Small laboratories and pilot lines that inspect and pattern wafers need a bench-top positioning stage. It moves a wafer under a microscope objective, turns it slightly to square it to the scan, and focuses. One operator loads wafers from the front. A separate cabinet supplies power and control.

Every point of a 200 mm wafer must come under the objective. The wafer sits on a vacuum chuck, up to 210 mm across, which the laboratory makes to suit the stage. The wafer table's position and small angles must also be measured optically on the table itself, independently of the drive sensors. Loss of air or power during a move must do no damage. Both travels must lock for transport, and two people must be able to lift the stage.

It works in a clean room at 20 ±1 °C, on an isolated bench with M8 fixings. Dry filtered air at 0.5 MPa arrives in a 4 mm tube. This is a premium product: accuracy comes before cost, but 20 a year must carry their own tooling.

| Need | Target or limit |
|---|---|
| Volume | 20 a year |
| Travel, both level axes | 200 mm |
| Repeatability, both level axes | 0.2 µm |
| Turn about the vertical | ±0.08° or more |
| Fine focus stroke | 80 µm or more |
| Coarse focus | ±1 mm or more |
| Chuck and wafer | 4 kg |
| Table speed; acceleration with load | 250 mm/s; 2 m/s² |
| Size, without cables to the cabinet | 750 x 400 x 350 mm high, at most |
| Mass | 60 kg at most |
| Chuck fixing | M4 on a 25 mm grid |
| Objective | RMS thread, 45 mm parfocal length |
| Chuck vacuum | room for a 4 mm hose to the table |

---

**Splitting the two travels**

The depth limit settles the layout. If one table makes both 200 mm moves, a 200 mm deep table sweeps 400 mm before I add a guide or a cable. So I split the axes. The table moves only in X, along a bed, and the objective crosses it in Y on a beam. The table then never carries a second slide, and errors of one guide do not tilt the other.

The beam can stand on two posts or hang from one. A near post like the far one, 85 mm deep, would have to stand outside the table's side plates, which reach 24 mm in front of the bed. With the cable tray at the back, that makes 85 + 24 + 314 = 423 mm, over the limit, and it blocks loading. I use one post at the back and let the beam overhang by 248 mm. The moving head weighs about 15 N. At 213 mm out, on a section 70 mm wide and 125 mm high in granite (about 50 GPa), it sinks 15 x 213³ / (3 x 50,000 x 11,000,000) = 0.09 µm by the beam's bending. The post's bending adds about 0.6 µm, and focus absorbs both.

Bed, riser and beam are granite. It laps flat, and it grows about a third as much per degree as aluminium. The bed is 650 x 215 mm with its top 70 mm above the bench, on three M8 feet so that it cannot rock.

**Floating the table**

For 0.2 µm I want no friction in X, so the carriage rides on porous carbon air pads. Four 40 mm pads lift it, and four 25 mm pads run on the bed's near side. Air films need preload. Opposed pads would mean wrapping the carriage round the bed and lapping more faces. Instead, magnets face two magnetic stainless bars let into the granite: six at 25 N pull down 150 N, and eight pull sideways 200 N. Carriage and payload add about 95 N, so the lift pads see 245 N against 4 x 220 = 880 N rated. Each guide pad sees 50 N of its 80 N. If air fails, the carriage settles about 10 µm onto its carbon faces.

The table is 216 x 200 x 18 mm aluminium. The carriage comes to about 5.5 kg, so 2 m/s² with 4 kg needs 19 N. An ironless linear motor gives 25 N with no magnetic cogging. An optical head reads a tape scale on the bed.

**Turning a table that is held square**

The four guide pads keep the carriage parallel to the bed, so two motors side by side could not turn it. A rotary bearing would barely roll at this angle and would bring friction. I turn the table on its lift pads, against a frame below it that stays square. Four blades, 0.6 mm thick and 12 mm long, hold a hub. A shoe 134 mm away rides on two 0.5 mm leaves. All point at one axis. At 0.1° the blades see about 9.5 x 71,000 x 0.3 x 0.00175 / 12 = 30 MPa, low against the 160 MPa or so that 7075-T6 endures.

The second support is needed because the side magnets pull 28 mm above the guide pads. That couple, 200 x 28 = 5,600 N·mm, passes to the table as two forces of 42 N over 134 mm instead of twisting the hub.

A piezo stack pushes a lever 24.5 mm from the axis. A turn of ±0.1° takes 0.00349 x 24.5 = 86 µm of its 120 µm. A spring of about 230 N returns it. The shoe meets the frame at 0.14°, which shields the stack in a crash.

**The head on the beam**

Air pads in Y would need 13 mm of pad, plus studs and magnets, where the carriage plate runs 8.5 mm from the beam. They would push the objective further out. I accept miniature ball rails here, with three carriages and a 15 N motor between the rails. Rolling friction makes Y the weaker axis for repeatability.

For focus I move only the objective. An 18 mm stack gives 20 µm, and a flexure lever of 31:5 makes 124 µm of it, of which I use 100. The hinges are 0.5 mm thick and 2 mm long. At 50 µm they turn 0.05/31 = 1.6 mrad and see about 14 MPa in bending. A spring of about 48 N, acting at five times the stack's arm, presses the stack with 240 N, or about 10 MPa, which adds 240 / (0.5 x 16) = 30 MPa in the hinge above it. The spring also bends the lower link's hinge at the moving column, to 39 x 1 / 0.67 = 58 MPa. Coarse focus is the objective's threaded adapter, ±1.5 mm, locked by a ring.

**Measuring on the table**

A bought three-beam interferometer on the bed reads three corner prisms on the table. The beams are 12 mm apart across and in height, so they give X, yaw and pitch. They run 28 mm below the wafer, because the chuck has to pass over the reflector; the pitch reading lets the controller correct for that height. The housing tilts on a ball between hardened cones and is aimed by two fine screws.

**Stops and cables**

Polyurethane buffers stand 7 mm proud at each end, beyond limits that trip 202 mm apart. Flat cable bands roll in trays at a radius of about 45 mm. The X clamps keep a free 4 mm lane for the chuck's vacuum.

**Making twenty a year**

No mould or die pays. The granite is sawn, milled and lapped. It cannot hold a fine thread, so stainless inserts are bonded 0.2 mm below the lapped faces; only the three feet stand proud. Plates and brackets are milled from 6061-T6 with round inside corners, then anodised. The two flexures are wire-eroded, which asks for shapes that go right through; the yaw frame's long bores are gun-drilled first. Studs, plugs and brass adapters are turned. Trays, keepers and tabs are laser-cut sheet. Pads, motors, encoders, rails, stacks, optics and connectors are bought.

**Putting it together**

1. Bond bars and inserts into the bed; fit the X tray, scale and magnet tracks.
2. Build the X carriage aside, with its leads and supply hose laid in before the table goes on. Slide it on from the right-hand end, air on and magnets drawn back. Set the studs and magnets, then fit the stops and the reflector.
3. Bolt beam to riser, set square, with the dowels potted; bolt both to the bed. Fit the rails, magnet tracks, Y carriage and focuser.
4. Fit the interferometer, aim the beams, connect the cables.

**Check against the brief**

- Volume: met; no piece needs a mould or die.
- Travel: met, 200 mm in both axes inside limits 202 mm apart. That covers the whole wafer if the chuck centres it 12 mm to the right of the table's middle and 9 mm behind it.
- Loading from the front: met; with the table at the left and the head at the back, the wafer lies 54 mm clear of the beam.
- Repeatability: to be tested, Y first. Over the room's ±1 °C it is missed: each degree moves the objective 45 x 0.023 = 1.0 µm in X by its aluminium mounts alone. A temperature correction has to be worked out, with sensors that the model lacks.
- Turn: met by geometry, ±0.1°.
- Fine focus: met by geometry, 100 µm. Coarse focus: met, ±1.5 mm.
- Payload: met on pad rating; film under a corner load to be tested.
- Acceleration: 25 / 9.5 = 2.6 m/s² by estimate, to be tested. Speed: to be tested.
- Size: met, about 655 x 347 x 316 mm through full travel.
- Mass: met, 53 kg of 60 kg. Lifting by two: not shown, as 26.5 kg each is over the common 25 kg guideline; the lift must be assessed, and the granite lightened if it fails.
- Chuck grid, objective thread and parfocal length, air tube and vacuum lane: met. M8 fixings: met if the bench takes bolts from below at the three feet, which I must ask the buyer.
- Optical measurement: met for X, yaw and pitch, missed for Y and roll. Y has only its scale, and roll is not measured. Before release I must ask the buyer whether that is enough; if not, a second interferometer must read the head's Y as well as the table's Y and roll, which would change the head, the table and the layout. The model has no second interferometer.
- Loss of air or power: to be tested; for air it relies on a pressure switch in the cabinet stopping the motor.
- Clean room: to be tested, the ball rails first. Its ±1 °C is missed until the temperature correction under repeatability is worked out.
- Transport lock: met in both axes. In X the table's pocket has walls 11 mm from the screw. A 31 mm tab would reach 15.5 mm and not go in, so both tabs are 19 mm square: they reach 9.5 mm, and also clear the pocket's rounded corner.

One hazard is open, and two trade-offs remain. A full motor runaway in X puts 25 N x 0.212 m = 5.3 J into one buffer, nearly its whole stroke, and would overload the guides, so the cabinet's drives must trip at 300 mm/s, which isn't in the model yet. That would leave 9.5 x 0.3² / 2 = 0.43 J, and the guides' load from it is still to be calculated. The chuck has to be 50 mm high, only about 5 mm thick over the reflector's holder, and open for the beams and the stowed tab. Its lowest 24 mm may also reach no more than 8 mm past the table's far edge, to pass the riser.

design.py (build123d, millimetres) builds the pieces and their assembly, and ends with product, the parts list, where each made piece names the folder of its shop programs. Its other words: bodies: what moves as one, the first standing still; joins: how the copies of a body hold; joints: a tree, each at 0 in the pose drawn; after: joints that move first; holds_by: the pair that keeps a setting, or hand, or load; stops: copies that meet at the end of a range; followers: pushed along until they touch; springs: their two ends; order: each copy with the way it comes from, and how far; show: about six seconds of the product at work; flexes: a piece that bends as the hinge; carries: the load of its use; yearly: how many are made in a year; spec: the ratings, loads, sizes and flows of such a product; harnesses: wires and cables with their ends, holds and runs, cut to length. Part 1 of 3:

FILE: design.py
"""Split-axis wafer stage on granite: air-borne X table with yaw trim, Y head with piezo focus, interferometer."""
from functools import cache
from math import cos, pi, radians, sin, sqrt

from build123d import *


UP, DOWN, LEFT, RIGHT, NEAR, FAR = (0, 0, 1), (0, 0, -1), (-1, 0, 0), (1, 0, 0), (0, -1, 0), (0, 1, 0)
ON, UNDER = (Align.CENTER, Align.CENTER, Align.MIN), (Align.CENTER, Align.CENTER, Align.MAX)
CUT, BOTH = Mode.SUBTRACT, (-1, 1)


def spots(out, points):
    """Mouths of holes, their z axes pointing out of the piece."""
    return [Plane(point, z_dir=out).location for point in points]


def sunk(place, mouths, depth=0):
    """The mouths of a placed piece, followed so deep into their holes."""
    return [place * mouth * Pos(0, 0, -depth) for mouth in mouths]


def seen(place, mouths):
    """The mouths of another piece, from the origin of the piece at this place."""
    return [place.inverse() * mouth for mouth in mouths]


def facing(point, out, along):
    return Plane(point, x_dir=along, z_dir=out).location


# Screws: thread -> pitch, clearance hole, counterbore, cap head, key
METRIC = {3: (0.5, 3.4, 6.2, 5.5, 2.5), 4: (0.7, 4.5, 8.2, 7, 3), 5: (0.8, 5.5, 10, 8.5, 4),
          6: (1, 6.6, 11, 10, 5), 8: (1.25, 9, 14, 13, 6)}
INSERTS = {3: (7, 12), 4: (9, 13), 6: (12, 19), 8: (15, 24)}  # diameter and length
GLUE, SEAT_ROOM, INSERT_SINK, INSERT_FLOOR = 0.1, 0.7, 0.2, 2.5  # inserts are blind, and bonded below the lapped face
CONE_D, CONE_H, CONE_APEX, FLAT_T = 9, 4, 0.8, 2  # hardened seats for balls
SHEET, START_D = 3.04, 2.5

# Bed
BED_L, BED_W, BED_H, BED_FOOT, WAY_X, WAY_STEP = 650, 215, 70, 1, 212, 0.5
FEET = spots(DOWN, [(120, 195, BED_FOOT), (580, 195, BED_FOOT), (350, 20, BED_FOOT)])  # three proud M8 inserts to stand and bolt on
GRIP_L, GRIP_W, GRIP_H, GRIP_R = 40, 152, 31, 25  # lifting recesses
BAR_W, FAR_BAR_H, FAR_BAR_Y = 20, 7.5, 183
GROOVE_Y, GROOVE_W, GROOVE_H = 77, 5.5, 2  # takes the limit magnets
BED_GROOVES = [(BAR_W / 2, BAR_W + 2 * GLUE, BAR_W + GLUE), (FAR_BAR_Y, BAR_W + 2 * GLUE, FAR_BAR_H + GLUE), (GROOVE_Y, GROOVE_W, GROOVE_H)]
SCALE_Y, SCALE_T, X_SCALE, Y_SCALE = 68, 0.2, (228, 648), (-20, 230)
X_RANGE, Y_RANGE, YAW, FOCUS = (-10, 202), (-55, 151), 0.1, 0.1  # X and Y from buffer to buffer
LIMIT_L, LIMIT_SPAN = 10, 202  # the limits trip 1 outside the 200 of travel, and 5 (X) or 2 (Y) before the buffers
X_LIMITS, Y_LIMITS = [[(sum(ends) + s * (LIMIT_SPAN + LIMIT_L)) / 2 for s in BOTH] for ends in (X_RANGE, Y_RANGE)]

# Ironless motors and read heads
TRACK_L, SHORT_TRACK_L, TRACK_W, TRACK_T, POLE_PAIR = 99, 66, 45, 14, 16.5
X_COIL_L, Y_COIL_L, COIL_H = 83, 50, 15
COIL_HOLES = spots(UP, [(s * 20, -5.5, COIL_H) for s in BOTH])
HEAD_L, HEAD_W, HEAD_H, RIDE = 35, 14, 15, 2.3  # heights over the granite
HEAD_BACK = spots(UP, [(s * 12.5, 0, HEAD_H) for s in BOTH])


def track_holes(length):
    return spots(UP, [(POLE_PAIR * i, TRACK_W - 5, TRACK_T) for i in range(1, round(length / POLE_PAIR), 2)])


# Table and air guide
TABLE_L, TABLE_W, TABLE_T, GRID = 216, 200, 18, 25
TABLE_X, TABLE_Y, TABLE_Z = 328, 93, 98
TABLE = Pos(TABLE_X, TABLE_Y, TABLE_Z)
SPAN = 58  # lift pads and side plates, each side of the middle
FILM, PAD_H, PAD_BALL, PAD_SEAT, PAD_PORT = 0.01, 13, 13, 10.14, 8  # each pad carries about 50 N
LIFT_D, LIFT_Y, GUIDE_D, GUIDE_Z, GUIDE_X = 40, 40, 25, 32, 35
FAR_SPAN, FAR_PAD_Y, FAR_STUD = 80, 150, 28
KEEPER_D, KEEPER_T, NECK_D, NECK_W, NECK_Z = 20, 0.46, 5.5, 1.1, 2.6  # a fork in the stud's neck keeps each pad on
STUD_M, STUD_PITCH, LONG_STUD, SHORT_STUD, RING_D, RING_T, RING_SEAT = 8, 0.75, 35.5, 13.5, 17, 4, 18
STUD_THREADS = {LONG_STUD: 19.5, FAR_STUD: 15, SHORT_STUD: 9.5}
MAGNET_L, MAGNET_W, MAGNET_H, MAGNET_GAP, POST_H, JACK = 20, 10, 6.5, 0.5, 20, 7.5
PIVOT_Y, OUTRIGGER, PAIR, PULL_SINK, SIDE_PULL_SINK = 26, 134, 6, 8, 5
TABLE_HOLES = spots(UP, [(0, PIVOT_Y - TABLE_Y + y + s * PAIR, TABLE_T) for y in (0, OUTRIGGER) for s in BOTH])
HUB_PINS = spots(DOWN, [(s * 7, PIVOT_Y - TABLE_Y, 0) for s in BOTH])
FAR_STUD_HOLES = spots(DOWN, [(s * FAR_SPAN, FAR_PAD_Y - TABLE_Y, 0) for s in BOTH])
LIFT_HOLES = spots(UP, [(s * SPAN, LIFT_Y - TABLE_Y, TABLE_T) for s in BOTH])
NEAR_PULLS = [facing((s * SPAN + t * 7, BAR_W / 2 - TABLE_Y, TABLE_T), UP, FAR) for s in BOTH for t in BOTH]
X_TAB_HOLE = [Pos(0, 89, TABLE_T)]
FAR_PULLS = [X_TAB_HOLE[0] * facing((s * 8, 0, 0), UP, FAR) for s in BOTH]
LEAD_HOLE = [Pos(-60, 30, TABLE_T)]

TAB_L, TAB_W, TAB_T, LOCK_GAP = 19, 19, 1.9, 2  # the table's pocket has walls 11 from the X lock's screw

# Yaw frame, from its pivot
FRAME_Z, FRAME_T, FRAME_NEAR, FRAME_FAR, FRAME_NOTCH = 85, 12, -34, 54, 5
FRAME = Pos(TABLE_X, PIVOT_Y, FRAME_Z)
HUB_R, BLADE_L, BLADE_T, BLADE_ANGLE = 11, 12, 0.6, 30
LEVER_W, LEVER_WEB, LEVER_R, LEVER_X = 8, 4, 24.5, -18  # the lever is cranked to the left, to give the stack its length
TONGUE_END_W, SHOE_W, SHOE_L, LEAF_L, LEAF_T, LEAF_ANGLE = 48, 24, 22, 28, 0.5, 2.5
SHOE_GAP = 0.35  # the outrigger's shoe meets the frame at 0.14 degrees, and takes a crash off stack and hub
YAW_STACK_L, YAW_STACK_D, TIP_R, STACK_BORE = 108, 8, 2.5, 9.3
TIP_RISE = CONE_APEX + TIP_R * sqrt(2)  # from a cone seat's back to the centre of the stack's ball tip
PLUG_M, PLUG_PITCH, PLUG_L, ROD_L = 10, 0.75, 7, 40  # the right plug sets yaw zero; the left pair then winds up the spring
STACK_SEAT, SPRING_SEAT = [FRAME * facing((LEVER_X + s * LEVER_WEB / 2, LEVER_R, FRAME_T / 2), (s, 0, 0), UP) for s in (1, -1)]
STACK_END = STACK_SEAT * Pos(0, 0, YAW_STACK_L + 2 * TIP_RISE)
YAW_BORES = [(spots((s, 0, 0), [(s * x, LEVER_R, FRAME_T / 2)]), x - s * LEVER_X - LEVER_WEB / 2)
             for s, x in ((1, TABLE_L / 2), (-1, TABLE_L / 2 - FRAME_NOTCH))]
WINDOW_X, LEAD_WAY_D = 13, 3.3  # the stack's lead slides in along a groove beside the bore, as far as the hub's window
LEAD_WAY, LEAD_WAY_L = spots(RIGHT, [(TABLE_L / 2, LEVER_R + 4.8, FRAME_T / 2)]), TABLE_L / 2 - WINDOW_X + 2
GALLERY_Y, GALLERY_Z, GALLERY_D, GALLERY_L = 36, 4.5, 3.3, 207
OUTLETS = [facing((x, GALLERY_Y, 0), DOWN, NEAR) * Rot(0, 0, turn) for x, turn in ((-15, 20), (15, -20), (-97, 0), (-5, 0), (5, 0), (97, 0))]
INLET = spots(FAR, [(-56.5, FRAME_FAR, FRAME_T / 2)])
FAR_OUTLETS = spots(FAR, [(s * 76, FRAME_FAR, GALLERY_Z) for s in BOTH])
GALLERY = spots(RIGHT, [(TABLE_L / 2, GALLERY_Y, GALLERY_Z)])
X_TRACK_X, X_TRACK_Y = 323, 81
X_TRACKS = [Pos(X_TRACK_X + i * TRACK_L, X_TRACK_Y, BED_H) for i in range(3)]
X_COIL = Pos(TABLE_X + 48.5, X_TRACK_Y, BED_H)
X_HEAD = Pos(TABLE_X - 3 * GRID, SCALE_Y, BED_H)  # a key reaches its screws through two holes of the table's grid

# Side plates, from the middle of the inner lower edge
SIDE_L, SIDE_T, SIDE_H, SIDE_Z, SIDE_RECESS = 100, 16, 105, 11, 6
SIDES = [Pos(TABLE_X + s * SPAN, PIVOT_Y + FRAME_NEAR, SIDE_Z) for s in BOTH]
SIDE_HOLES = spots(NEAR, [(s * x, -SIDE_T, 79) for s in BOTH for x in (16, 30, 44)])
SIDE_PULLS = [facing((s * x, -SIDE_T, BED_H - BAR_W / 2 - SIDE_Z), NEAR, UP) for s in BOTH for x in (28, 42)]
GUIDE_HOLES = spots(NEAR, [(s * GUIDE_X, -SIDE_T, GUIDE_Z - SIDE_Z) for s in BOTH])
PORT_ANGLE = radians(40)

# Reflector and its holder, on the beams' axis
AXIS_Y, AXIS_Z, BEAM_PITCH = 99, 138, 12
FOOT_L, FOOT_H, FOOT_LEDGE, HOLDER_W, HOLDER_TOP, HOLDER_LEG, HOLDER_GRID = 66, 29, 7, 66, 15, 10, 32
FOOT = Pos(391, AXIS_Y, TABLE_Z + TABLE_T)
HOLDER = FOOT * Pos(0, 0, FOOT_H)
HOLDER_X = (-45, 35)
FOOT_HOLES = seen(FOOT, sunk(TABLE, spots(UP, [(i * GRID, 0, TABLE_T + FOOT_H) for i in (1.5, 3.5)])))
HOLDER_HOLES = spots(UP, [(4.5 + s * HOLDER_GRID / 2, t * HOLDER_GRID / 2, HOLDER_TOP) for s in BOTH for t in BOTH])
REFLECTOR_W, REFLECTOR_T, REFLECTOR_R, PRISM_D, PRISM_H = 43, 20, 10, 8, 6
REFLECTOR = facing((FOOT.position.X + HOLDER_X[0], AXIS_Y, AXIS_Z), LEFT, NEAR)
REFLECTOR_HOLES = spots(UP, [(x, y, REFLECTOR_T) for s in BOTH for x, y in ((s * 17, 0), (0, s * 17))])
RAYS = [(s * BEAM_PITCH / 2, t * BEAM_PITCH / 2) for s, t in ((1, 1), (1, -1), (-1, -1))]
PRISM_SEATS = spots(UP, [(x, y, REFLECTOR_T) for x, y in RAYS])

# Interferometer and its aiming mount, from the middle of the case
CASE_X, CASE_L, CASE_W, CASE_H, CASE_WALL, CORNER = 119.5, 165, 84, 50, 4, 8
SPACER_X, SPACER_W, SPACER_T, BASE_T, AIM_GAP, AIM_T = (-85.5, 75.5), 138, 19, 8, 3, 7
SPACER = Pos(CASE_X, AXIS_Y, BED_H)
MOUNT = SPACER * Pos(0, 0, SPACER_T)
AIM = MOUNT * Pos(0, 0, BASE_T + AIM_GAP)
CASE = AIM * Pos(0, 0, AIM_T)
EAR_X, EAR_L, EAR_W = (-61, 55), 41, 126
NOSE_X, TONGUE_W, BRIDGE_L, BRIDGE_W, BRIDGE_H, WINDOW_W, WINDOW_H = -103.5, 12, 26, 52, 20, 20, 13
BRIDGE = MOUNT * Pos(NOSE_X, 0, BASE_T)
SPACER_HOLES = spots(UP, [(x, s * 56, SPACER_T) for x in (-34, 30) for s in BOTH])
EAR_HOLES = spots(UP, [(s * 61, t * 52, BASE_T) for s in BOTH for t in BOTH])
BRIDGE_HOLES = spots(DOWN, [(NOSE_X + t * 7, s * 18, 0) for s in BOTH for t in BOTH])
OPTICS_HOLES = spots(DOWN, [(s * 50, t * 25, 0) for s in BOTH for t in BOTH])
CASE_HOLES = spots(UP, [(x, y, CASE_H) for x, y in ((-73, -31), (-73, 0), (-73, 31), (73, -26), (73, 26))])
FIBRE_PORT = spots(LEFT, [(-CASE_L / 2, -18, 22)])
BALL_D, BALL_X, BALL_Y = 8, 65, 28
BALLS = [Pos(BALL_X, -BALL_Y, BASE_T), Pos(BALL_X, BALL_Y, BASE_T - 1)]  # one between two cones, one under a flat
PIVOT_CONES = [BALLS[0] * Rot(turn, 0, 0) * Pos(0, 0, -CONE_APEX - BALL_D / sqrt(2)) for turn in (0, 180)]
FINE_M, FINE_PITCH, KNOB_D, KNOB_L = 6, 0.5, 18, 35
PITCH_L, PITCH_NUT, SWING_L, SWING_NUT, AIM_TURNS = 17, 4, 40, 15, 3
PITCH_NUT_D, SWING_NUT_D = 16, 12
SWING_HOLE = spots(FAR, [(0, BRIDGE_W / 2, AIM_GAP + AIM_T / 2)])
PITCH_TIP = AIM * Pos(NOSE_X, 0, AIM_T)
SWING_TIP = AIM * facing((NOSE_X, TONGUE_W / 2, AIM_T / 2), FAR, RIGHT)

# Coil springs: outside, wire, fitted length, free length, active coils
YAW_SPRING, PITCH_SPRING, FOCUS_SPRING = (9, 1.8, 27, 34.5, 9), (10, 1.1, 10, 17, 4.5), (5.5, 0.9, 11, 16, 7)
SWING_SPRING, PIVOT_SPRING = (5, 0.8, 16, 23, 14), (7, 1.2, 10, 12.5, 4)

# Riser and beam
BEAM_X, BEAM_Y, BEAM_Z, BEAM_T, BEAM_L, BEAM_H = 490, -33, 168, 70, 320, 125
BEAM, BEAM_TOP, BEAM_BACK = Pos(BEAM_X, BEAM_Y, BEAM_Z), BEAM_Z + BEAM_H, BEAM_X + BEAM_T
RISER_W, RISER_LAP, RISER_FOOT, BEAM_BOLT_SINK = 85, 13, 2, 66
CORNER_RELIEF, CHUCK_ROOM_Z, WASHER_D, WASHER_T, BEAM_PIN_D, BEAM_PIN_L = 4, 140, 21, 4, 8, 30
RISER = Pos(BEAM_X, BED_W - RISER_LAP, 0)
RISER_HOLES = spots(FAR, [(x, RISER_W, z) for x in (15, 55) for z in (20, 46)])
BEAM_BOLTS = spots(DOWN, [(BEAM_T / 2, y, 0) for y in (35, 65)])  # all M8 in the granite take 12 N m
BEAM_PINS = spots(UP, [(55, y, BEAM_Z) for y in (25, 73)])  # potted while the beam is set square to the riser's cheek
BEAM_CHAMFER, RECESS_Y, RECESS_Z, RECESS_R, RECESS, HEAD_RECESS = 3, (6, 294), 26, 4, 6.5, 20
RAIL_L, RAIL_W, RAIL_H, RAIL_PITCH, RAIL_SEAT, RAIL_Y, RAIL_Z = 290, 9, 6.5, 20, 1.5, 116, (180, 280)
BEAM_RECESSES = [(RECESS_Y, (RECESS_Z, 100), RECESS), (RECESS_Y, (RECESS_Z, 48), HEAD_RECESS), ((280, BEAM_L + 10), (RECESS_Z, 57), 4)]  # y, z, depth
RAIL_SHOULDERS = (RAIL_Z[0] - BEAM_Z + RAIL_W / 2, RAIL_Z[1] - BEAM_Z - 6)  # the lower rail lies against its shoulder; the upper is set from it
BEAM_RECESSES += [((-10, 299), z, RAIL_SEAT) for z in ((-10, RAIL_SHOULDERS[0]), (RAIL_SHOULDERS[1], BEAM_H + 10))]
RUNNER_L, RUNNER_W, RUNNER_H = 21.5, 20, 10  # miniature rail guide, size 9, short carriage
RAILS = [facing((BEAM_X + RAIL_SEAT, RAIL_Y, z), LEFT, NEAR) for z in RAIL_Z]
RAIL_HOLES = spots(UP, [((i - 6.5) * RAIL_PITCH, 0, RAIL_H) for i in range(14)])
RUNNERS = [facing((BEAM_X + RAIL_SEAT, y, RAIL_Z[i]), LEFT, NEAR) for y, i in ((44, 0), (92, 0), (92, 1))]
RUNNER_HOLES = spots(UP, [(0, s * 7.5, RUNNER_H) for s in BOTH])
Y_TRACK_Y, Y_TRACK_Z = 248, 216
Y_TRACKS = [facing((BEAM_X + RECESS, Y_TRACK_Y - i * TRACK_L, Y_TRACK_Z), LEFT, NEAR) for i in range(3)]
Y_COIL = facing((BEAM_X + RECESS, 74, Y_TRACK_Z), LEFT, NEAR)
Y_HEAD = facing((BEAM_X + HEAD_RECESS, 56, 202), LEFT, FAR)  # under the track, close to the objective

# Y carriage
PLATE_T, PLATE_W, PLATE_H, PLATE_Y = 12, 88, 137, 25
PLATE_X = BEAM_X + RAIL_SEAT - RUNNER_H - PLATE_T
PLATE = Pos(PLATE_X, PLATE_Y, BEAM_Z)
ARM_L, ARM_W, ARM_T, ARM_Y, ARM_NOTCH = 173, 40, 10, 93, 5
ARM_Z = BEAM_Z + PLATE_H - ARM_T
ARM = Pos(PLATE_X, ARM_Y, ARM_Z)
ARM_HOLES = spots(UP, [(PLATE_T / 2, s * 8, ARM_T) for s in BOTH])
ARM_PINS = spots(DOWN, [(PLATE_T / 2, s * 15, 0) for s in BOTH])
PLATE_PINS = spots(UP, [p.position for p in seen(PLATE, sunk(ARM, ARM_PINS))])
HANGER_HOLE, HANGER_PIN, Y_TAB_HOLE = [Pos(161, 2, ARM_T)], [Pos(161, 14, ARM_T)], [facing((79, -1, ARM_T), UP, FAR)]
HEAD_SPACER_T = BEAM_X + HEAD_RECESS - HEAD_H - PLATE_X - PLATE_T
TIE_Y, TIE_H, TIE_FLOOR = 12.5, 7, 3
PLATE_TIES = [facing((PLATE_X, ARM_Y + s * TIE_Y, z), LEFT, UP) for z in (246, 280) for s in BOTH]
ARM_TIES = [ARM * Pos(x, s * TIE_Y, ARM_T) for x in (27, 96.5) for s in BOTH]

# Ring bracket and focuser, from the objective's axis under the bracket
LENS_X, LENS_Y, LENS_Z = 436, 54, 236
LENS = Pos(LENS_X, LENS_Y, LENS_Z)
BRACKET_W, BRACKET_T, BRACKET_H, SHELF_T, SHELF_NOSE = 40, 10, 44, 8, 26
BRACKET_BACK = PLATE_X - LENS_X
BRACKET_HOLES = spots(LEFT, [(BRACKET_BACK - BRACKET_T, s * 12.5, z) for s in BOTH for z in (15, 38)])
TURRET_M, TURRET_PITCH, RMS_D, RMS_PITCH = 25, 0.75, 20.32, 0.706  # M25 x 0.75 and RMS objective threads
ROOF_T, FLANGE_D, FLANGE_T, CARRIER_D, CARRIER_T, COLLAR_D = 4, 36, 3, 39, 6, 30
TURRET_KEY, ROOF_PIN = 17, (13, 15.5)  # a hex key from above tightens the focuser, and a pin keeps it from turning
FLEX_L, FLEX_T, FLEX_H, COLUMN, SOLE_T = 53, 16, 39, 10, 6
LINK_Z, LEVER_Z, WEB, WEB_L = (0.5, 3.5), (31.5, 38.5), 0.5, 2
FLEXURE = LENS * Pos(-35.5, 31, -ROOF_T - FLEX_H)
CARRIER = LENS * Pos(0, 0, -ROOF_T - FLANGE_T - 1)
PARFOCAL, WAFER_Z = 45, BEAM_Z - 2  # the wafer, on a chuck over the reflector, passes under the beam
COLLAR_T = CARRIER.position.Z - CARRIER_T - PARFOCAL - WAFER_Z  # at mid stroke; chuck and objective are the user's
COARSE, FOCUS_RING_T = 1.5, 3  # coarse focus: the objective's adapter screws so far up or down, and a ring locks it
COLLAR = CARRIER * Pos(0, 0, -CARRIER_T)
FACE_T, COVER_T, COVER_GAP = 8, 1.52, 1
FOCUS_STACK_L, FOCUS_STACK_W, FOCUS_STACK_X, FOCUS_STACK_Z, DOME, DOME_D, DOME_R = 18, 5, 37, 9.5, 1, 4, 10  # lever of 6.2 to 1
FOCUS_SPRING_SEAT = Pos(17, FLEX_T / 2, LINK_Z[1])  # 48 N here press the stack with 240 N, or 10 MPa
ROOF_HOLES = spots(UP, [(FLEX_L - COLUMN / 2, y, FLEX_H) for y in (4, 12)])
SOLE_HOLES = spots(DOWN, [(FLEX_L - COLUMN / 2, y, 0) for y in (4, 12)])
CARRIER_HOLES = spots(FAR, [(COLUMN / 2, FLEX_T, z) for z in (9, 27)])
COVER_HOLES = spots(FAR, [(x, FLEX_T + COVER_GAP, -SOLE_T / 2) for x in (9, 28)])
FOCUS_SEAT = spots(DOWN, [(FOCUS_STACK_X, FLEX_T / 2, 0)])

# Stops: the buffer faces the block's +y. Polyurethane of 85 Shore A takes a runaway (X 5.3 J, Y 3.1 J) in 6.4 and 5.1 mm
STOP_L, STOP_T, Y_STOP_H, X_STOP_H, END_STOP_H, END_HEEL, STOP_GRIP = 40, 12, 18, 27, 38, 8, 12
BUFFER_W, BUFFER_L, BUFFER_OUT, BULGE, Y_BUFFER_SINK, END_EAR, STOP_X = 12, 16, 7, 1.25, 3, 12, 532
BUFFER_BACK = STOP_T + BUFFER_OUT - BUFFER_L
STOPS = [Pos(STOP_X, -1, BEAM_TOP), Pos(STOP_X, 278, BEAM_TOP) * Rot(0, 0, 180),
         Pos(196, 46, BED_H) * Rot(0, 0, -90), Pos(641, 103, BED_H) * Rot(0, 0, 90)]
BUFFER_TOPS = 2 * [Y_STOP_H - Y_BUFFER_SINK] + [X_STOP_H, END_STOP_H]
X_LOCK = [Pos(26, 8, END_STOP_H)]
Y_LOCKS = spots(UP, [(STOP_X + s * 13, 72, BEAM_TOP) for s in BOTH])
STOP_HOLES = spots(UP, [(s * 13, STOP_T / 2, 0) for s in BOTH])

# Trays and cable loops: each has three flat bands of three pods and an earth lead; X also has the air hose, and a free lane for a chuck's
X_TRAY_L, X_TRAY_W, X_TRAY_H, X_TRAY_LIP, Y_TRAY_L, Y_TRAY_W, Y_TRAY_H = 350, 99, 28, 24, 190, 95, 26
X_TRAY, Y_TRAY = Pos(0, BED_W, 1), Pos(BEAM_BACK, Y_TRAY_L, 178) * Rot(0, 0, -90)
X_TRAY_HOLES = spots(FAR, [(x, SHEET, 18) for x in (60, 175, 290)])
Y_TRAY_HOLES = spots(FAR, [(x, SHEET, 18) for x in (20, 95, 170)])
POD, CLAMP_L, CLAMP_W, CLAMP_T, CLAMP_SLOT, CLAMP_GAP = 4, 67, 14, 9, 53, 3.6
BAND_LANES, EARTH_LANE, HOSE_LANE = (-8.5, 6, 20.5), -20.5, -24.5
SOCKET_L, SOCKET_W, SOCKET_T, LEAD_PLUG_L, SHELF_L = 14, 14, 7, 11, 31
SOCKET_EYE = [Pos(-5, 0, SOCKET_T)]
CLAMP_HOLES = spots(UP, [(0, s * 30, CLAMP_T) for s in BOTH])
X_LOOP_Y, Y_LOOP_X, X_HANGER_H, Y_HANGER_H = 255, 609, 8, 18
HOOD_L, HOOD_W, HOOD_H, HOOD_NEAR, HOOD_LEG, HOOD_LEG_W = 36, 102, 17, 27, (30, 55), 62
HOOD = Pos(205, TABLE_Y + TABLE_W / 2, 111.5)
HOOD_HOLES = spots(FAR, [(x, SHEET, -9.5) for x in (38, 49)])
X_HANGER = Pos(229, X_LOOP_Y, HOOD.position.Z - SHEET - X_HANGER_H)
Y_HANGER = Pos(Y_LOOP_X, 89, ARM_Z - Y_HANGER_H)
CLAMPS = [facing(X_HANGER.position, DOWN, LEFT), Pos(320, X_LOOP_Y, X_TRAY.position.Z + SHEET),
          facing(Y_HANGER.position, DOWN, NEAR), facing((Y_LOOP_X, 150, Y_TRAY.position.Z + SHEET), UP, FAR)]
SOCKETS = [clamp * Pos(-12 - 5 * i, lane, 0) for clamp in CLAMPS[::2] for i, lane in enumerate(BAND_LANES)]
LEAD_PLUGS = [socket * Pos(-SOCKET_L, 0, 0) for socket in SOCKETS]
# Earth screws on both carriages and trays, and bonding screws on the two pieces that hold a 150 V stack
EARTHS = [clamp * Pos(x, y, 0) for clamp, (x, y) in zip(CLAMPS, 2 * [(-25, EARTH_LANE), (22, 33)])]
BONDS = [FRAME * facing((-TONGUE_END_W / 2, 94, FRAME_T / 2), LEFT, NEAR), FLEXURE * facing((FLEX_L, FLEX_T / 2, 14), RIGHT, UP)]
TOOTHED_T, LUG_T = 0.5, 0.8
LEAD_CLAMP_T = 6.5
LEAD_GROOVES = [(6.5, 4.2, 3.6), (13.7, 7.2, 3.2), (20.3, 3.3, 3)]  # place, width and depth: hose, encoder and motor, piezo
LEAD_CLAMPS = [TABLE * LEAD_HOLE[0] * Pos(0, 0, -TABLE_T) * Rot(180, 0, 0), ARM * facing((60, -9, ARM_T), UP, FAR)]

# Places that several pieces share
LIFT_PADS = [facing((TABLE_X + s * SPAN, LIFT_Y, BED_H + FILM), UP, (-s, 0, 0)) * Rot(0, 0, -s * 8) for s in BOTH]
LIFT_PADS += [facing((TABLE_X + s * FAR_SPAN, FAR_PAD_Y, BED_H + FILM), UP, (s, 2, 0)) for s in BOTH]
GUIDE_PADS = [facing((TABLE_X + s * SPAN + t * GUIDE_X, -FILM, GUIDE_Z), NEAR, (-t * cos(PORT_ANGLE), 0, sin(PORT_ANGLE)))
              for s in BOTH for t in BOTH]
BARBS = [pad * facing((d / 2, 0, PAD_PORT), RIGHT, FAR) for pads, d in ((LIFT_PADS, LIFT_D), (GUIDE_PADS, GUIDE_D)) for pad in pads]
BARBS += sunk(FRAME, FAR_OUTLETS)
RINGS = sunk(TABLE, LIFT_HOLES, RING_T) + sunk(TABLE, FAR_STUD_HOLES)
RINGS += [p for side in SIDES for p in sunk(side, GUIDE_HOLES, RING_T)]
POSTS = sunk(TABLE, NEAR_PULLS + FAR_PULLS, TABLE_Z + TABLE_T - BED_H - MAGNET_GAP - MAGNET_H - POST_H)
SIDE_MAGNETS = [p for side in SIDES for p in sunk(side, SIDE_PULLS, SIDE_T + 1)]
X_TRACK_SEATS = [p for track in X_TRACKS for p in sunk(track, track_holes(TRACK_L), TRACK_T)]
Y_TRACK_SEATS = [p for track, length in zip(Y_TRACKS, (TRACK_L, TRACK_L, SHORT_TRACK_L))
                 for p in sunk(track, track_holes(length), TRACK_T)]
RAIL_SEATS = [p for rail in RAILS for p in sunk(rail, RAIL_HOLES, RAIL_H)]
STOP_SEATS = [p for stop in STOPS for p in sunk(stop, STOP_HOLES)]
PLATE_SEATS = [p for runner in RUNNERS for p in sunk(runner, RUNNER_HOLES)] + sunk(Y_COIL, COIL_HOLES)
BED_INSERTS = {3: X_TRACK_SEATS, 4: STOP_SEATS[4:] + sunk(X_TRAY, X_TRAY_HOLES, SHEET),
               6: sunk(SPACER, SPACER_HOLES, SPACER_T), 8: sunk(RISER, RISER_HOLES, RISER_W - RISER_LAP)}
BEAM_INSERTS = {3: Y_TRACK_SEATS + RAIL_SEATS, 4: STOP_SEATS[:4] + sunk(Y_TRAY, Y_TRAY_HOLES, SHEET) + Y_LOCKS,
                8: sunk(RISER, BEAM_BOLTS, BEAM_Z)}
BEAM_PIN_SEATS = seen(BEAM, [RISER * pin * Rot(180, 0, 0) for pin in BEAM_PINS])


# ---- Features

def block(x, y, z, mode=Mode.ADD):
    """A box between pairs of coordinates; a single size is centred."""
    (x0, x1), (y0, y1), (z0, z1) = [v if isinstance(v, tuple) else (-v / 2, v / 2) for v in (x, y, z)]
    with Locations((x0, y0, z0)):
        Box(x1 - x0, y1 - y0, z1 - z0, align=Align.MIN, mode=mode)


def holes(mouths, d, depth):
    with Locations(*mouths):
        Cylinder(d / 2, depth, align=UNDER, mode=CUT)


def screw_holes(mouths, m, depth, head=0):
    """Clearance holes, counterbored so deep for the head."""
    holes(mouths, METRIC[m][1], depth)
    if head:
        holes(mouths, METRIC[m][2], head)


def countersinks(mouths, m):  # for ISO 10642
    with Locations(*mouths):
        Cone(m / 2, 1.12 * m, 0.62 * m, align=UNDER, mode=CUT)


def jacks(pulls):
    """The two push screws beside a magnet's pull screw."""
    return [pull * Pos(s * JACK, 0, 0) for pull in pulls for s in BOTH]


def hexagon(flats, z0, z1):
    with BuildPart() as prism:
        with BuildSketch(Plane.XY.offset(z0)):
            RegularPolygon(flats / 2, 6, major_radius=False)
        extrude(amount=z1 - z0)
    return prism.part


def channel(length, width, height, t):
    """Sheet folded to a U along x, with an inner radius of one thickness."""
    with BuildPart() as folded:
        with BuildSketch(Plane.YZ):
            with Locations((width / 2, height)):
                RectangleRounded(width, 2 * height, 2 * t)
                RectangleRounded(width - 2 * t, 2 * (height - t), t, mode=CUT)
        extrude(amount=length)
        split(bisect_by=Plane.XY.offset(height), keep=Keep.BOTTOM)
    return folded.part


# ---- Granite and what is bonded into it

def make_bed():
    with BuildPart() as bed:
        block((0, BED_L), (0, BED_W), (BED_FOOT, BED_H))
        Box(WAY_X, WAY_STEP, BED_H, align=Align.MIN, mode=CUT)  # the near side is lapped only where the pads run
        with BuildSketch():
            with Locations((0, BED_W / 2), (BED_L, BED_W / 2)):
                RectangleRounded(2 * GRIP_L, GRIP_W, GRIP_R)
        extrude(amount=GRIP_H, mode=CUT)
        for y, width, depth in BED_GROOVES:
            block((0, BED_L), (y - width / 2, y + width / 2), (BED_H - depth, BED_H), CUT)
        for m, mouths in BED_INSERTS.items():
            holes(mouths, INSERTS[m][0] + 2 * GLUE, INSERTS[m][1] + SEAT_ROOM)
        holes(FEET, INSERTS[8][0] + 2 * GLUE, INSERTS[8][1] - BED_FOOT)
    return bed.part


def make_riser():
    with BuildPart() as riser:
        block((0, BEAM_T), (0, RISER_W), (RISER_FOOT, BEAM_Z))  # its foot stays clear of the bench
        Box(BEAM_T, RISER_LAP, BED_H, align=Align.MIN, mode=CUT)
        with Locations((BEAM_T / 2, RISER_LAP, BED_H)):  # clears the bed's edge
            Box(BEAM_T, CORNER_RELIEF, CORNER_RELIEF, mode=CUT)
        block((0, BEAM_T), (0, RISER_LAP), (CHUCK_ROOM_Z, BEAM_Z), CUT)  # a chuck of 210 passes with 8 to spare
        screw_holes(RISER_HOLES, 8, RISER_W)
        screw_holes(BEAM_BOLTS, 8, BEAM_Z)
        holes(BEAM_BOLTS, WASHER_D + 1, BEAM_BOLT_SINK)
        holes(BEAM_PINS, BEAM_PIN_D + 2 * GLUE, BEAM_PIN_L / 2 + SEAT_ROOM)
    return riser.part


def make_beam():
    with BuildPart() as beam:
        Box(BEAM_T, BEAM_L, BEAM_H, align=Align.MIN)
        across = beam.edges().filter_by(Axis.X)
        chamfer(across.group_by(Axis.Z)[-1] + across.group_by(Axis.Z)[0].sort_by(Axis.Y)[:1], BEAM_CHAMFER)
        for (y0, y1), (z0, z1), depth in BEAM_RECESSES:
            with BuildSketch(Plane.YZ):
                with Locations((y0, z0)):
                    RectangleRounded(y1 - y0, z1 - z0, RECESS_R, align=Align.MIN)
            extrude(amount=depth, mode=CUT)
        for m, mouths in BEAM_INSERTS.items():
            holes(seen(BEAM, mouths), INSERTS[m][0] + 2 * GLUE, INSERTS[m][1] + SEAT_ROOM)
        holes(BEAM_PIN_SEATS, BEAM_PIN_D + 2 * GLUE, BEAM_PIN_L / 2 + SEAT_ROOM)
    return beam.part


@cache
def make_insert(m):
    d, length = INSERTS[m]
    with BuildPart() as insert:
        Cylinder(d / 2, length, align=UNDER)
        with Locations((0, 0, -length / 2)):  # keys into the epoxy
            Cylinder(d / 2, 2, mode=CUT)
            Cylinder(d / 2 - 0.5, 2)
        holes([Pos()], m, length - INSERT_FLOOR)
    return insert.part


def make_preload_bar(height):
    with BuildPart() as bar:
        block((0, BED_L), BAR_W, (-height, 0))
    return bar.part


@cache
def make_stop(height, sink=0, heel=0, ear=0):
    with BuildPart() as stop:
        with BuildSketch(Plane.YZ.offset(-STOP_L / 2)):
            Polygon((-heel, 0), (STOP_T, 0), (STOP_T, height), (0, height), align=None)
        extrude(amount=STOP_L + ear)
        with BuildSketch(Plane.XY.offset(height)):  # the buffer is bonded by its back, and is free to bulge
            with Locations((0, BUFFER_BACK + BUFFER_L / 2)):
                RectangleRounded(BUFFER_W + 2 * BULGE, BUFFER_L, 2.5)
        extrude(amount=-BUFFER_W - sink, mode=CUT)
        screw_holes(sunk(Pos(0, 0, height), STOP_HOLES), 4, height, height - STOP_GRIP)
        if ear:
            holes(X_LOCK, 4, 11)
        else:  # to push a worn buffer out
            holes(spots(NEAR, [(0, 0, height - 7)]), 2.5, BUFFER_BACK)
    return stop.part


@cache
def make_buffer():
    with BuildPart() as buffer:
        with BuildSketch():
            RectangleRounded(BUFFER_W, BUFFER_L, 1.5)
        extrude(amount=BUFFER_W)
    return buffer.part


# ---- X carriage

def make_table():
    grid = [((i - 3.5) * GRID, (j - 3) * GRID, TABLE_T) for i in range(8) for j in range(7)
            if (i, j) not in ((1, 0), (1, 1), (6, 0), (6, 1), (1, 4))]
    over_head, over_coil = [seen(TABLE, sunk(unit, mouths, FRAME_Z - TABLE_Z - TABLE_T)) for unit, mouths in ((X_HEAD, HEAD_BACK), (X_COIL, COIL_HOLES))]
    end_stop = (Pos(X_RANGE[1], 0, 0) * TABLE).inverse() * STOPS[3]
    with BuildPart() as table:
        Box(TABLE_L, TABLE_W, TABLE_T, align=ON)
        holes(spots(UP, grid), 4, 11)  # breadboard pattern, M4 at 25
        holes(LIFT_HOLES, STUD_M, TABLE_T)
        holes(LIFT_HOLES, RING_SEAT, RING_T)
        holes(FAR_STUD_HOLES, STUD_M, 13)
        screw_holes(FAR_STUD_HOLES, 4, TABLE_T)  # for a screwdriver
        screw_holes(TABLE_HOLES, 5, TABLE_T, 6)
        holes(HUB_PINS, 4, 7)
        screw_holes(NEAR_PULLS + FAR_PULLS, 4, TABLE_T, PULL_SINK)
        holes(jacks(NEAR_PULLS + FAR_PULLS) + X_TAB_HOLE + over_head, 4, TABLE_T)
        holes(sunk(Pos(), over_head, TABLE_T - 5) + over_coil, METRIC[3][2], TABLE_T)  # head and coil are set with the table on
        with BuildSketch():  # the end stop passes under the table's edge
            with Locations(end_stop * Pos(END_EAR / 2, STOP_T + BUFFER_OUT, TABLE_Z - BED_H)):
                RectangleRounded(STOP_L + END_EAR + 10, STOP_L, 5, align=(Align.CENTER, Align.MAX))
        extrude(amount=BED_H + END_STOP_H + LOCK_GAP - TABLE_Z, mode=CUT)
        screw_holes(sunk(end_stop, X_LOCK, -TABLE_T), 4, TABLE_T)
        screw_holes(LEAD_HOLE, 4, TABLE_T, 5)
        holes(seen(TABLE, sunk(HOOD, HOOD_HOLES, SHEET)), 3, 9)
    return table.part


def make_side_plate():
    with BuildPart() as side:
        block(SIDE_L, (-SIDE_T, 0), (0, SIDE_H))
        chamfer(side.edges().filter_by(Axis.Y), 1)
        with BuildSketch(Plane.XZ):  # room for the pads and their hoses
            with Locations((0, GUIDE_Z - SIDE_Z)):
                SlotCenterToCenter(2 * GUIDE_X, GUIDE_D + 2)
                RectangleRounded(48, 24, 5, align=(Align.CENTER, Align.MIN))
                RectangleRounded(40, 48, 5, align=(Align.CENTER, Align.MIN))
        extrude(amount=SIDE_RECESS, mode=CUT)
        screw_holes(SIDE_HOLES, 4, SIDE_T, 7)
        screw_holes(SIDE_PULLS, 4, SIDE_T, SIDE_PULL_SINK)
        holes(jacks(SIDE_PULLS), 4, SIDE_T)
        holes(GUIDE_HOLES, STUD_M, SIDE_T)
        holes(GUIDE_HOLES, RING_SEAT, RING_T)
        screw_holes(spots(NEAR, [(24, -SIDE_T, 66)]), 4, SIDE_T, 7)  # spare hole
        holes(spots(UP, [(0, -SIDE_T / 2, SIDE_H)]), 8, 18)  # for an eye that lifts the carriage alone
    return side.part


def yaw_windows():
    """What the wire takes out round the hub with its four blades and lever, and round the outrigger's shoe with its two leaves."""
    reach, shoe, radial = LEVER_R + 6, OUTRIGGER - SHOE_L / 2, (Align.CENTER, Align.MIN)
    left, right, knee, sill = LEVER_X - LEVER_W / 2, LEVER_X + LEVER_W / 2, LEVER_R - 5.5, 14
    with BuildSketch() as hub:
        Circle(HUB_R + BLADE_L)
        with Locations((left - 1, sill)):
            Rectangle(WINDOW_X - left + 1, reach + 1 - sill, align=Align.MIN)
        Circle(HUB_R, mode=CUT)
        Polygon((0, 0), (LEVER_W / 2, knee), (right, knee), (right, reach), (left, reach), (left, knee), align=None, mode=CUT)
        for s in BOTH:
            Rectangle(3 * (HUB_R + BLADE_L), BLADE_T, rotation=s * BLADE_ANGLE, mode=CUT)
    with BuildSketch() as outrigger:
        with Locations((0, shoe - LEAF_L)):
            Rectangle(SHOE_W + 2 * SHOE_GAP, LEAF_L + SHOE_L + 3, align=radial)
        with Locations((0, shoe)):
            Rectangle(SHOE_W, SHOE_L + 3, align=radial, mode=CUT)
        for s in BOTH:
            Rectangle(LEAF_T, 2 * OUTRIGGER, rotation=s * LEAF_ANGLE, mode=CUT)
    return hub.sketch + outrigger.sketch


def make_yaw_frame(eroded=True):
    """Hub and outrigger both hold the table, so that the side magnets' couple passes as a pair of forces."""
    half, tip, end = TABLE_L / 2, TONGUE_END_W / 2, OUTRIGGER + SHOE_L / 2
    with BuildPart() as frame:
        with BuildSketch() as plan:
            Polygon((-half, FRAME_NEAR), (half, FRAME_NEAR), (half, FRAME_FAR), (66, FRAME_FAR), (66, 80), (tip, 115), (tip, end), (-tip, end),
                    (-tip, 84), (-10, 60), (-10, 40), (-47, 40), (-47, FRAME_FAR), (-half, FRAME_FAR), align=None)
            fillet([v for v in plan.vertices() if abs(v.X) < half], 5)
            with Locations(*[(s * SPAN, BAR_W / 2 - PIVOT_Y) for s in BOTH]):  # the magnet posts pass
                RectangleRounded(25.5, MAGNET_L + 2, 3.5, mode=CUT)
            with Locations((-half, STOPS[2].position.Y - PIVOT_Y)):  # the X stop enters
                RectangleRounded(2 * FRAME_NOTCH, STOP_L + 8, 3.5, mode=CUT)
        extrude(amount=FRAME_T)
        Cylinder(HUB_R, TABLE_Z - FRAME_Z, align=ON)
        with Locations((0, OUTRIGGER)):
            Cylinder(SHOE_L / 2 - 0.5, TABLE_Z - FRAME_Z, align=ON)
        with BuildSketch(Plane.XY.offset(FRAME_T)):  # the stack's cable
            SlotCenterPoint((-1, 41), (10, 30), 5)
        extrude(amount=-4.2, mode=CUT)
        screw_holes(spots(UP, [(s * SPAN, LIFT_Y - PIVOT_Y, FRAME_T) for s in BOTH]), STUD_M, FRAME_T)
        holes(seen(FRAME, sunk(TABLE, TABLE_HOLES, TABLE_T)), 5, TABLE_Z - FRAME_Z)
        holes(seen(FRAME, sunk(TABLE, HUB_PINS, FRAME_Z - TABLE_Z)), 4, TABLE_Z - FRAME_Z)
        screw_holes(seen(FRAME, sunk(X_COIL, COIL_HOLES, -FRAME_T) + sunk(X_HEAD, HEAD_BACK, -FRAME_T)), 3, FRAME_T, 4)
        for side in SIDES:
            holes(seen(FRAME, sunk(side, SIDE_HOLES, SIDE_T)), 4, 10)
        holes(seen(FRAME, BONDS[:1]), 3, 7)
        holes(OUTLETS, 3, GALLERY_Z + 0.5)
        for port, m in ((INLET, 5), (FAR_OUTLETS, 3)):
            holes(port, m, 8)
            holes(port, 2.5, FRAME_FAR - GALLERY_Y)
        holes(GALLERY, 4, 9)  # shut by a set screw in thread sealant
        for plugs, (mouth, _) in enumerate(YAW_BORES, 1):
            holes(mouth, PLUG_M, plugs * (PLUG_L + 2) + 2)
        if eroded:
            holes(GALLERY, GALLERY_D, GALLERY_L)
            holes(LEAD_WAY, LEAD_WAY_D, LEAD_WAY_L)
            for mouth, depth in YAW_BORES:
                holes(mouth, STACK_BORE, depth)
            extrude(yaw_windows(), FRAME_T, dir=UP, mode=CUT)
        else:  # holes to thread the wire
            holes([Rot(0, 0, a) * Pos(HUB_R + BLADE_L / 2, 0, FRAME_T) for a in (0, 60, 180, 270)]
                  + [Pos(0, OUTRIGGER - SHOE_L, FRAME_T)], START_D, FRAME_T)
    return frame.part


@cache
def make_yaw_plug():
    with BuildPart() as plug:
        Cylinder(PLUG_M / 2, PLUG_L, align=ON)
        block(1.6, PLUG_M, (PLUG_L - 2, PLUG_L), CUT)  # screwdriver slot
    return plug.part


@cache
def make_ball_stud(length):
    with BuildPart() as stud:
        Sphere(PAD_BALL / 2, align=ON)
        block(STUD_M + 1, STUD_M + 1, (PAD_BALL / 2, length))
        Cylinder(STUD_M / 2, length, align=ON, mode=Mode.INTERSECT)
        block(1.6, STUD_M, (length - 2, length), CUT)  # screwdriver slot
        with Locations((0, 0, NECK_Z)):
            Cylinder(STUD_M / 2, NECK_W, align=ON, mode=CUT)
            Cylinder(NECK_D / 2, NECK_W, align=ON)
    return stud.part


@cache
def make_pad_keeper():
    with BuildPart() as keeper:
        with BuildSketch():
            Circle(KEEPER_D / 2)
            SlotCenterPoint((KEEPER_D / 2, 0), (0, 0), NECK_D + 0.5, mode=CUT)
        extrude(amount=KEEPER_T)
    return keeper.part


@cache
def make_lock_ring():
    with BuildPart() as ring:
        with BuildSketch():
            Circle(RING_D / 2)
            Circle(STUD_M / 2, mode=CUT)
            with PolarLocations((RING_D + STUD_M) / 4, 2):  # for a pin spanner
                Circle(0.9, mode=CUT)
        extrude(amount=RING_T)
    return ring.part


@cache
def make_magnet_post():
    with BuildPart() as post:
        with BuildSketch():
            RectangleRounded(MAGNET_L, MAGNET_W, 3)
        extrude(amount=-POST_H)
        screw_holes([Pos()], 4, POST_H)
    return post.part


@cache
def make_tab():
    with BuildPart() as tab:
        with BuildSketch():
            RectangleRounded(TAB_L, TAB_W, 1.5)
            Circle(METRIC[4][1] / 2, mode=CUT)
        extrude(amount=TAB_T)
    return tab.part


def make_holder_foot():
    with BuildPart() as foot:
        block(FOOT_L, (-HOLDER_W / 2 - FOOT_LEDGE, HOLDER_W / 2), (0, FOOT_H))
        chamfer(foot.edges().filter_by(Axis.Z), 1.5)
        screw_holes(FOOT_HOLES, 4, FOOT_H, 6)
        holes(seen(FOOT, sunk(HOLDER, HOLDER_HOLES, HOLDER_TOP)), 3, 9)
    return foot.part


def make_holder():
    with BuildPart() as holder:
        block(HOLDER_X, HOLDER_W, (0, HOLDER_TOP))
        block((HOLDER_X[0], HOLDER_X[0] + HOLDER_LEG), HOLDER_W, (0.5 - FOOT_H, 0))
        chamfer(holder.edges().filter_by(Axis.Z).group_by(Axis.X)[0] + holder.edges().filter_by(Axis.Z).group_by(Axis.X)[-1], 2)
        screw_holes(HOLDER_HOLES, 3, HOLDER_TOP, 5)
        holes(seen(HOLDER, sunk(REFLECTOR, REFLECTOR_HOLES, REFLECTOR_T)), 3, 7.5)
    return holder.part


def make_reflector():
    with BuildPart() as reflector:
        with BuildSketch():
            RectangleRounded(REFLECTOR_W, REFLECTOR_W, REFLECTOR_R)
        extrude(amount=REFLECTOR_T)
        holes(PRISM_SEATS, PRISM_D + GLUE, PRISM_H + 1)
        screw_holes(REFLECTOR_HOLES, 3, REFLECTOR_T, 5)
    return reflector.part


# ---- Interferometer

def case_outline(inset=0):
    with BuildSketch() as outline:
        Rectangle(CASE_L - 2 * inset, CASE_W - 2 * inset)
        chamfer(outline.vertices(), CORNER - inset / 2)
    return outline.sketch


def make_spacer():
    with BuildPart() as spacer:
        block(SPACER_X, SPACER_W, (0, SPACER_T))
        chamfer(spacer.edges().filter_by(Axis.Z).group_by(Axis.X)[0], CORNER)
        screw_holes(SPACER_HOLES, 6, SPACER_T, 7)
        holes(seen(SPACER, sunk(MOUNT, EAR_HOLES, BASE_T)), 4, 12)
        holes([Pos(BALL_X, 0, SPACER_T)], 10, SPACER_T)  # room for the pivot's spring
    return spacer.part


def make_mount_base():
    with BuildPart() as base:
        with BuildSketch() as plan:
            with Locations(*[(x, 0) for x in EAR_X]):
                RectangleRounded(EAR_L, EAR_W, 14)
            Rectangle(EAR_X[1] - EAR_X[0], CASE_W)
            with Locations((NOSE_X - BRIDGE_L / 2, 0)):
                RectangleRounded(2 * BRIDGE_L, BRIDGE_W, 6, align=(Align.MIN, Align.CENTER))
            fillet([v for v in plan.vertices() if v.X > NOSE_X and round(2 * abs(v.Y)) in (CASE_W, BRIDGE_W)], 6)
        extrude(amount=BASE_T)
        screw_holes(EAR_HOLES, 4, BASE_T, 4.2)
        screw_holes(BRIDGE_HOLES, 3, BASE_T, 3.5)
        screw_holes([Pos(BALL_X, 0, BASE_T)], 5, BASE_T)
        holes([Pos(NOSE_X, 0, BASE_T)], PITCH_SPRING[0] + 0.5, PITCH_SPRING[2] - AIM_GAP)
        holes([PIVOT_CONES[0] * Pos(0, 0, BASE_T)], CONE_D + GLUE, BASE_T)
        holes([BALLS[1] * Pos(0, 0, BALL_D / 2)], BALL_D + GLUE, BALL_D)
    return base.part


def make_bridge():
    with BuildPart() as bridge:
        with BuildSketch():
            RectangleRounded(BRIDGE_L, BRIDGE_W, 6)
        extrude(amount=BRIDGE_H)
        block(BRIDGE_L, WINDOW_W, (0, WINDOW_H), CUT)
        holes([Pos(0, 0, BRIDGE_H)], FINE_M, BRIDGE_H)
        holes(SWING_HOLE, FINE_M, BRIDGE_W / 2)
        holes(SWING_HOLE, SWING_SPRING[0] + 0.3, (BRIDGE_W + TONGUE_W) / 2 + SWING_SPRING[2])
        holes(seen(BRIDGE, sunk(MOUNT, BRIDGE_HOLES, BASE_T)), 3, 8)
    return bridge.part


def make_aiming_plate():
    with BuildPart() as plate:
        with BuildSketch() as plan:
            add(case_outline())
            Rectangle(7 - NOSE_X, TONGUE_W, align=(Align.MAX, Align.CENTER))
            fillet([v for v in plan.vertices() if v.X > NOSE_X and abs(v.Y) < TONGUE_W], 6)
        extrude(amount=AIM_T)
        screw_holes(OPTICS_HOLES, 4, AIM_T, 4.2)
        holes([Pos(BALL_X, 0, AIM_T)], 4, AIM_T)
        holes(seen(AIM, sunk(MOUNT, PIVOT_CONES[1:], -CONE_H)), CONE_D + GLUE, CONE_H)
        holes(spots(DOWN, [(BALL_X, BALL_Y, 0)]), CONE_D + GLUE, FLAT_T)
    return plate.part


def make_case():
    with BuildPart() as case:
        extrude(case_outline(), CASE_H)
        with BuildSketch():
            RectangleRounded(CASE_L - 2 * CASE_WALL, CASE_W - 2 * CASE_WALL, 8.5)
        extrude(amount=CASE_H - CASE_WALL, mode=CUT)
        screw_holes(CASE_HOLES, 3, CASE_WALL)
        countersinks(CASE_HOLES, 3)
        screw_holes(FIBRE_PORT, 4, CASE_WALL)
        holes(spots(RIGHT, [(CASE_L / 2, -x, AXIS_Z - CASE.position.Z + y) for x, y in RAYS]), 7, CASE_WALL)
    return case.part


# ---- Y carriage and focuser

def make_y_plate():
    with BuildPart() as plate:
        Box(PLATE_T, PLATE_W, PLATE_H, align=Align.MIN)
        chamfer(plate.edges().filter_by(Axis.X).group_by(Axis.Y)[0], 3)
        with BuildSketch(Plane.YZ):  # seat of the arm
            with Locations((PLATE_W, PLATE_H)):
                RectangleRounded(2 * (ARM_W + 6), 2 * ARM_T, 5)
        extrude(amount=PLATE_T, mode=CUT)
        screw_holes(seen(PLATE, sunk(Pos(), PLATE_SEATS, -PLATE_T)), 3, PLATE_T, 4.5)
        screw_holes(seen(PLATE, sunk(Y_HEAD, HEAD_BACK, -HEAD_SPACER_T - PLATE_T)), 3, PLATE_T, 4.5)
        holes(seen(PLATE, sunk(LENS, BRACKET_HOLES, BRACKET_T)), 4, PLATE_T)
        holes(seen(PLATE, PLATE_TIES), 3, 9)
        holes(spots(LEFT, [(0, 27, 28)]), 6.6, PLATE_T)  # spare hole
        holes(seen(PLATE, sunk(ARM, ARM_HOLES, ARM_T)), 4, 9.5)
        holes(PLATE_PINS, 4, 8.5)
    return plate.part


def make_head_spacer():
    with BuildPart() as spacer:
        block(HEAD_L, 7, (HEAD_H, HEAD_H + HEAD_SPACER_T))
        screw_holes(sunk(Pos(), HEAD_BACK, -HEAD_SPACER_T), 3, HEAD_SPACER_T)
    return spacer.part


def make_arm():
    locks = [(lock.position.X - PLATE_X, 3.5 - ARM_W / 2, ARM_T) for lock in Y_LOCKS]
    with BuildPart() as arm:
        block((0, ARM_L), ARM_W, (0, ARM_T))
        chamfer(arm.edges().filter_by(Axis.Z), 2)
        with BuildSketch():  # the far stop enters
            with Locations((STOP_X - PLATE_X, ARM_W / 2)):
                RectangleRounded(STOP_L + 8, 2 * ARM_NOTCH, 3.5)
        extrude(amount=ARM_T, mode=CUT)
        with BuildSketch(Plane.XY.offset(ARM_T)):  # seats of the transit screw
            with Locations(*[(x, y - 4) for x, y, _ in locks]):
                SlotCenterToCenter(8, 7.5, rotation=90)
        extrude(amount=-7.5, mode=CUT)
        screw_holes(spots(UP, locks), 4, ARM_T)
        screw_holes(ARM_HOLES, 4, ARM_T, 4.5)
        holes(ARM_PINS, 4, 7)
        screw_holes(HANGER_HOLE, 4, ARM_T)
        holes(HANGER_PIN + Y_TAB_HOLE, 4, ARM_T)
        holes(seen(ARM, ARM_TIES), 3, ARM_T)
        screw_holes(seen(ARM, [LEAD_CLAMPS[1] * Pos(0, 0, -ARM_T) * Rot(180, 0, 0)]), 4, ARM_T, 4.5)
    return arm.part

def make_ring_bracket():
    with BuildPart() as bracket:
        block((-SHELF_NOSE, BRACKET_BACK), BRACKET_W, (0, SHELF_T))
        chamfer(bracket.edges().filter_by(Axis.Z).group_by(Axis.X)[0], 3)
        block((BRACKET_BACK - BRACKET_T, BRACKET_BACK), BRACKET_W, (0, BRACKET_H))
        holes([Pos(0, 0, SHELF_T)], TURRET_M, SHELF_T)
        screw_holes(BRACKET_HOLES, 4, BRACKET_T, 4.5)
        holes(spots(DOWN, [ROOF_PIN]), 3, 5.5)
    return bracket.part


def make_turret_adapter():
    with BuildPart() as adapter:
        Cylinder(FLANGE_D / 2, FLANGE_T, align=UNDER)
        Cylinder(TURRET_M / 2 - 0.6, 2, align=ON)  # thread relief
        with Locations((0, 0, 2)):
            Cylinder(TURRET_M / 2, ROOF_T + 3, align=ON)
        add(hexagon(TURRET_KEY, -FLANGE_T, ROOF_T + 5), mode=CUT)
    return adapter.part


def make_objective_adapter():
    with BuildPart() as adapter:
        with Locations((0, 0, -FOCUS_RING_T - COARSE)):
            Cylinder(TURRET_M / 2, FOCUS_RING_T + CARRIER_T, align=ON)
            Cylinder(TURRET_M / 2 - 0.6, 2, align=UNDER)  # thread relief
        with Locations((0, 0, -COLLAR_T)):
            Cylinder(COLLAR_D / 2, COLLAR_T - FOCUS_RING_T - COARSE - 2, align=ON)
        Hole(RMS_D / 2)
    return adapter.part


def make_focus_ring():
    with BuildPart() as ring:
        Cylinder(COLLAR_D / 2, FOCUS_RING_T, align=UNDER)
        Hole(TURRET_M / 2)
    return ring.part


def make_focuser_roof():
    x, y, _ = FLEXURE.position - LENS.position
    skin = COVER_GAP + COVER_T
    with BuildPart() as roof:
        with BuildSketch() as plan:
            with Locations((x - skin, y - FACE_T)):
                RectangleRounded(FLEX_L + skin + 6, FACE_T + FLEX_T + skin, 1, align=Align.MIN)
            Circle(FLANGE_D / 2)
            Rectangle(FLANGE_D, y, align=(Align.CENTER, Align.MIN))
            fillet([v for v in plan.vertices() if round(v.Y) == y - FACE_T and round(2 * abs(v.X)) == FLANGE_D], 3.5)
            Circle(TURRET_M / 2 + 0.25, mode=CUT)
        extrude(amount=-ROOF_T)
        mouths = seen(LENS, sunk(FLEXURE, ROOF_HOLES, -ROOF_T))
        screw_holes(mouths, 3, ROOF_T)
        countersinks(mouths, 3)
        holes([Pos(*ROOF_PIN)], 3, ROOF_T)
    return roof.part
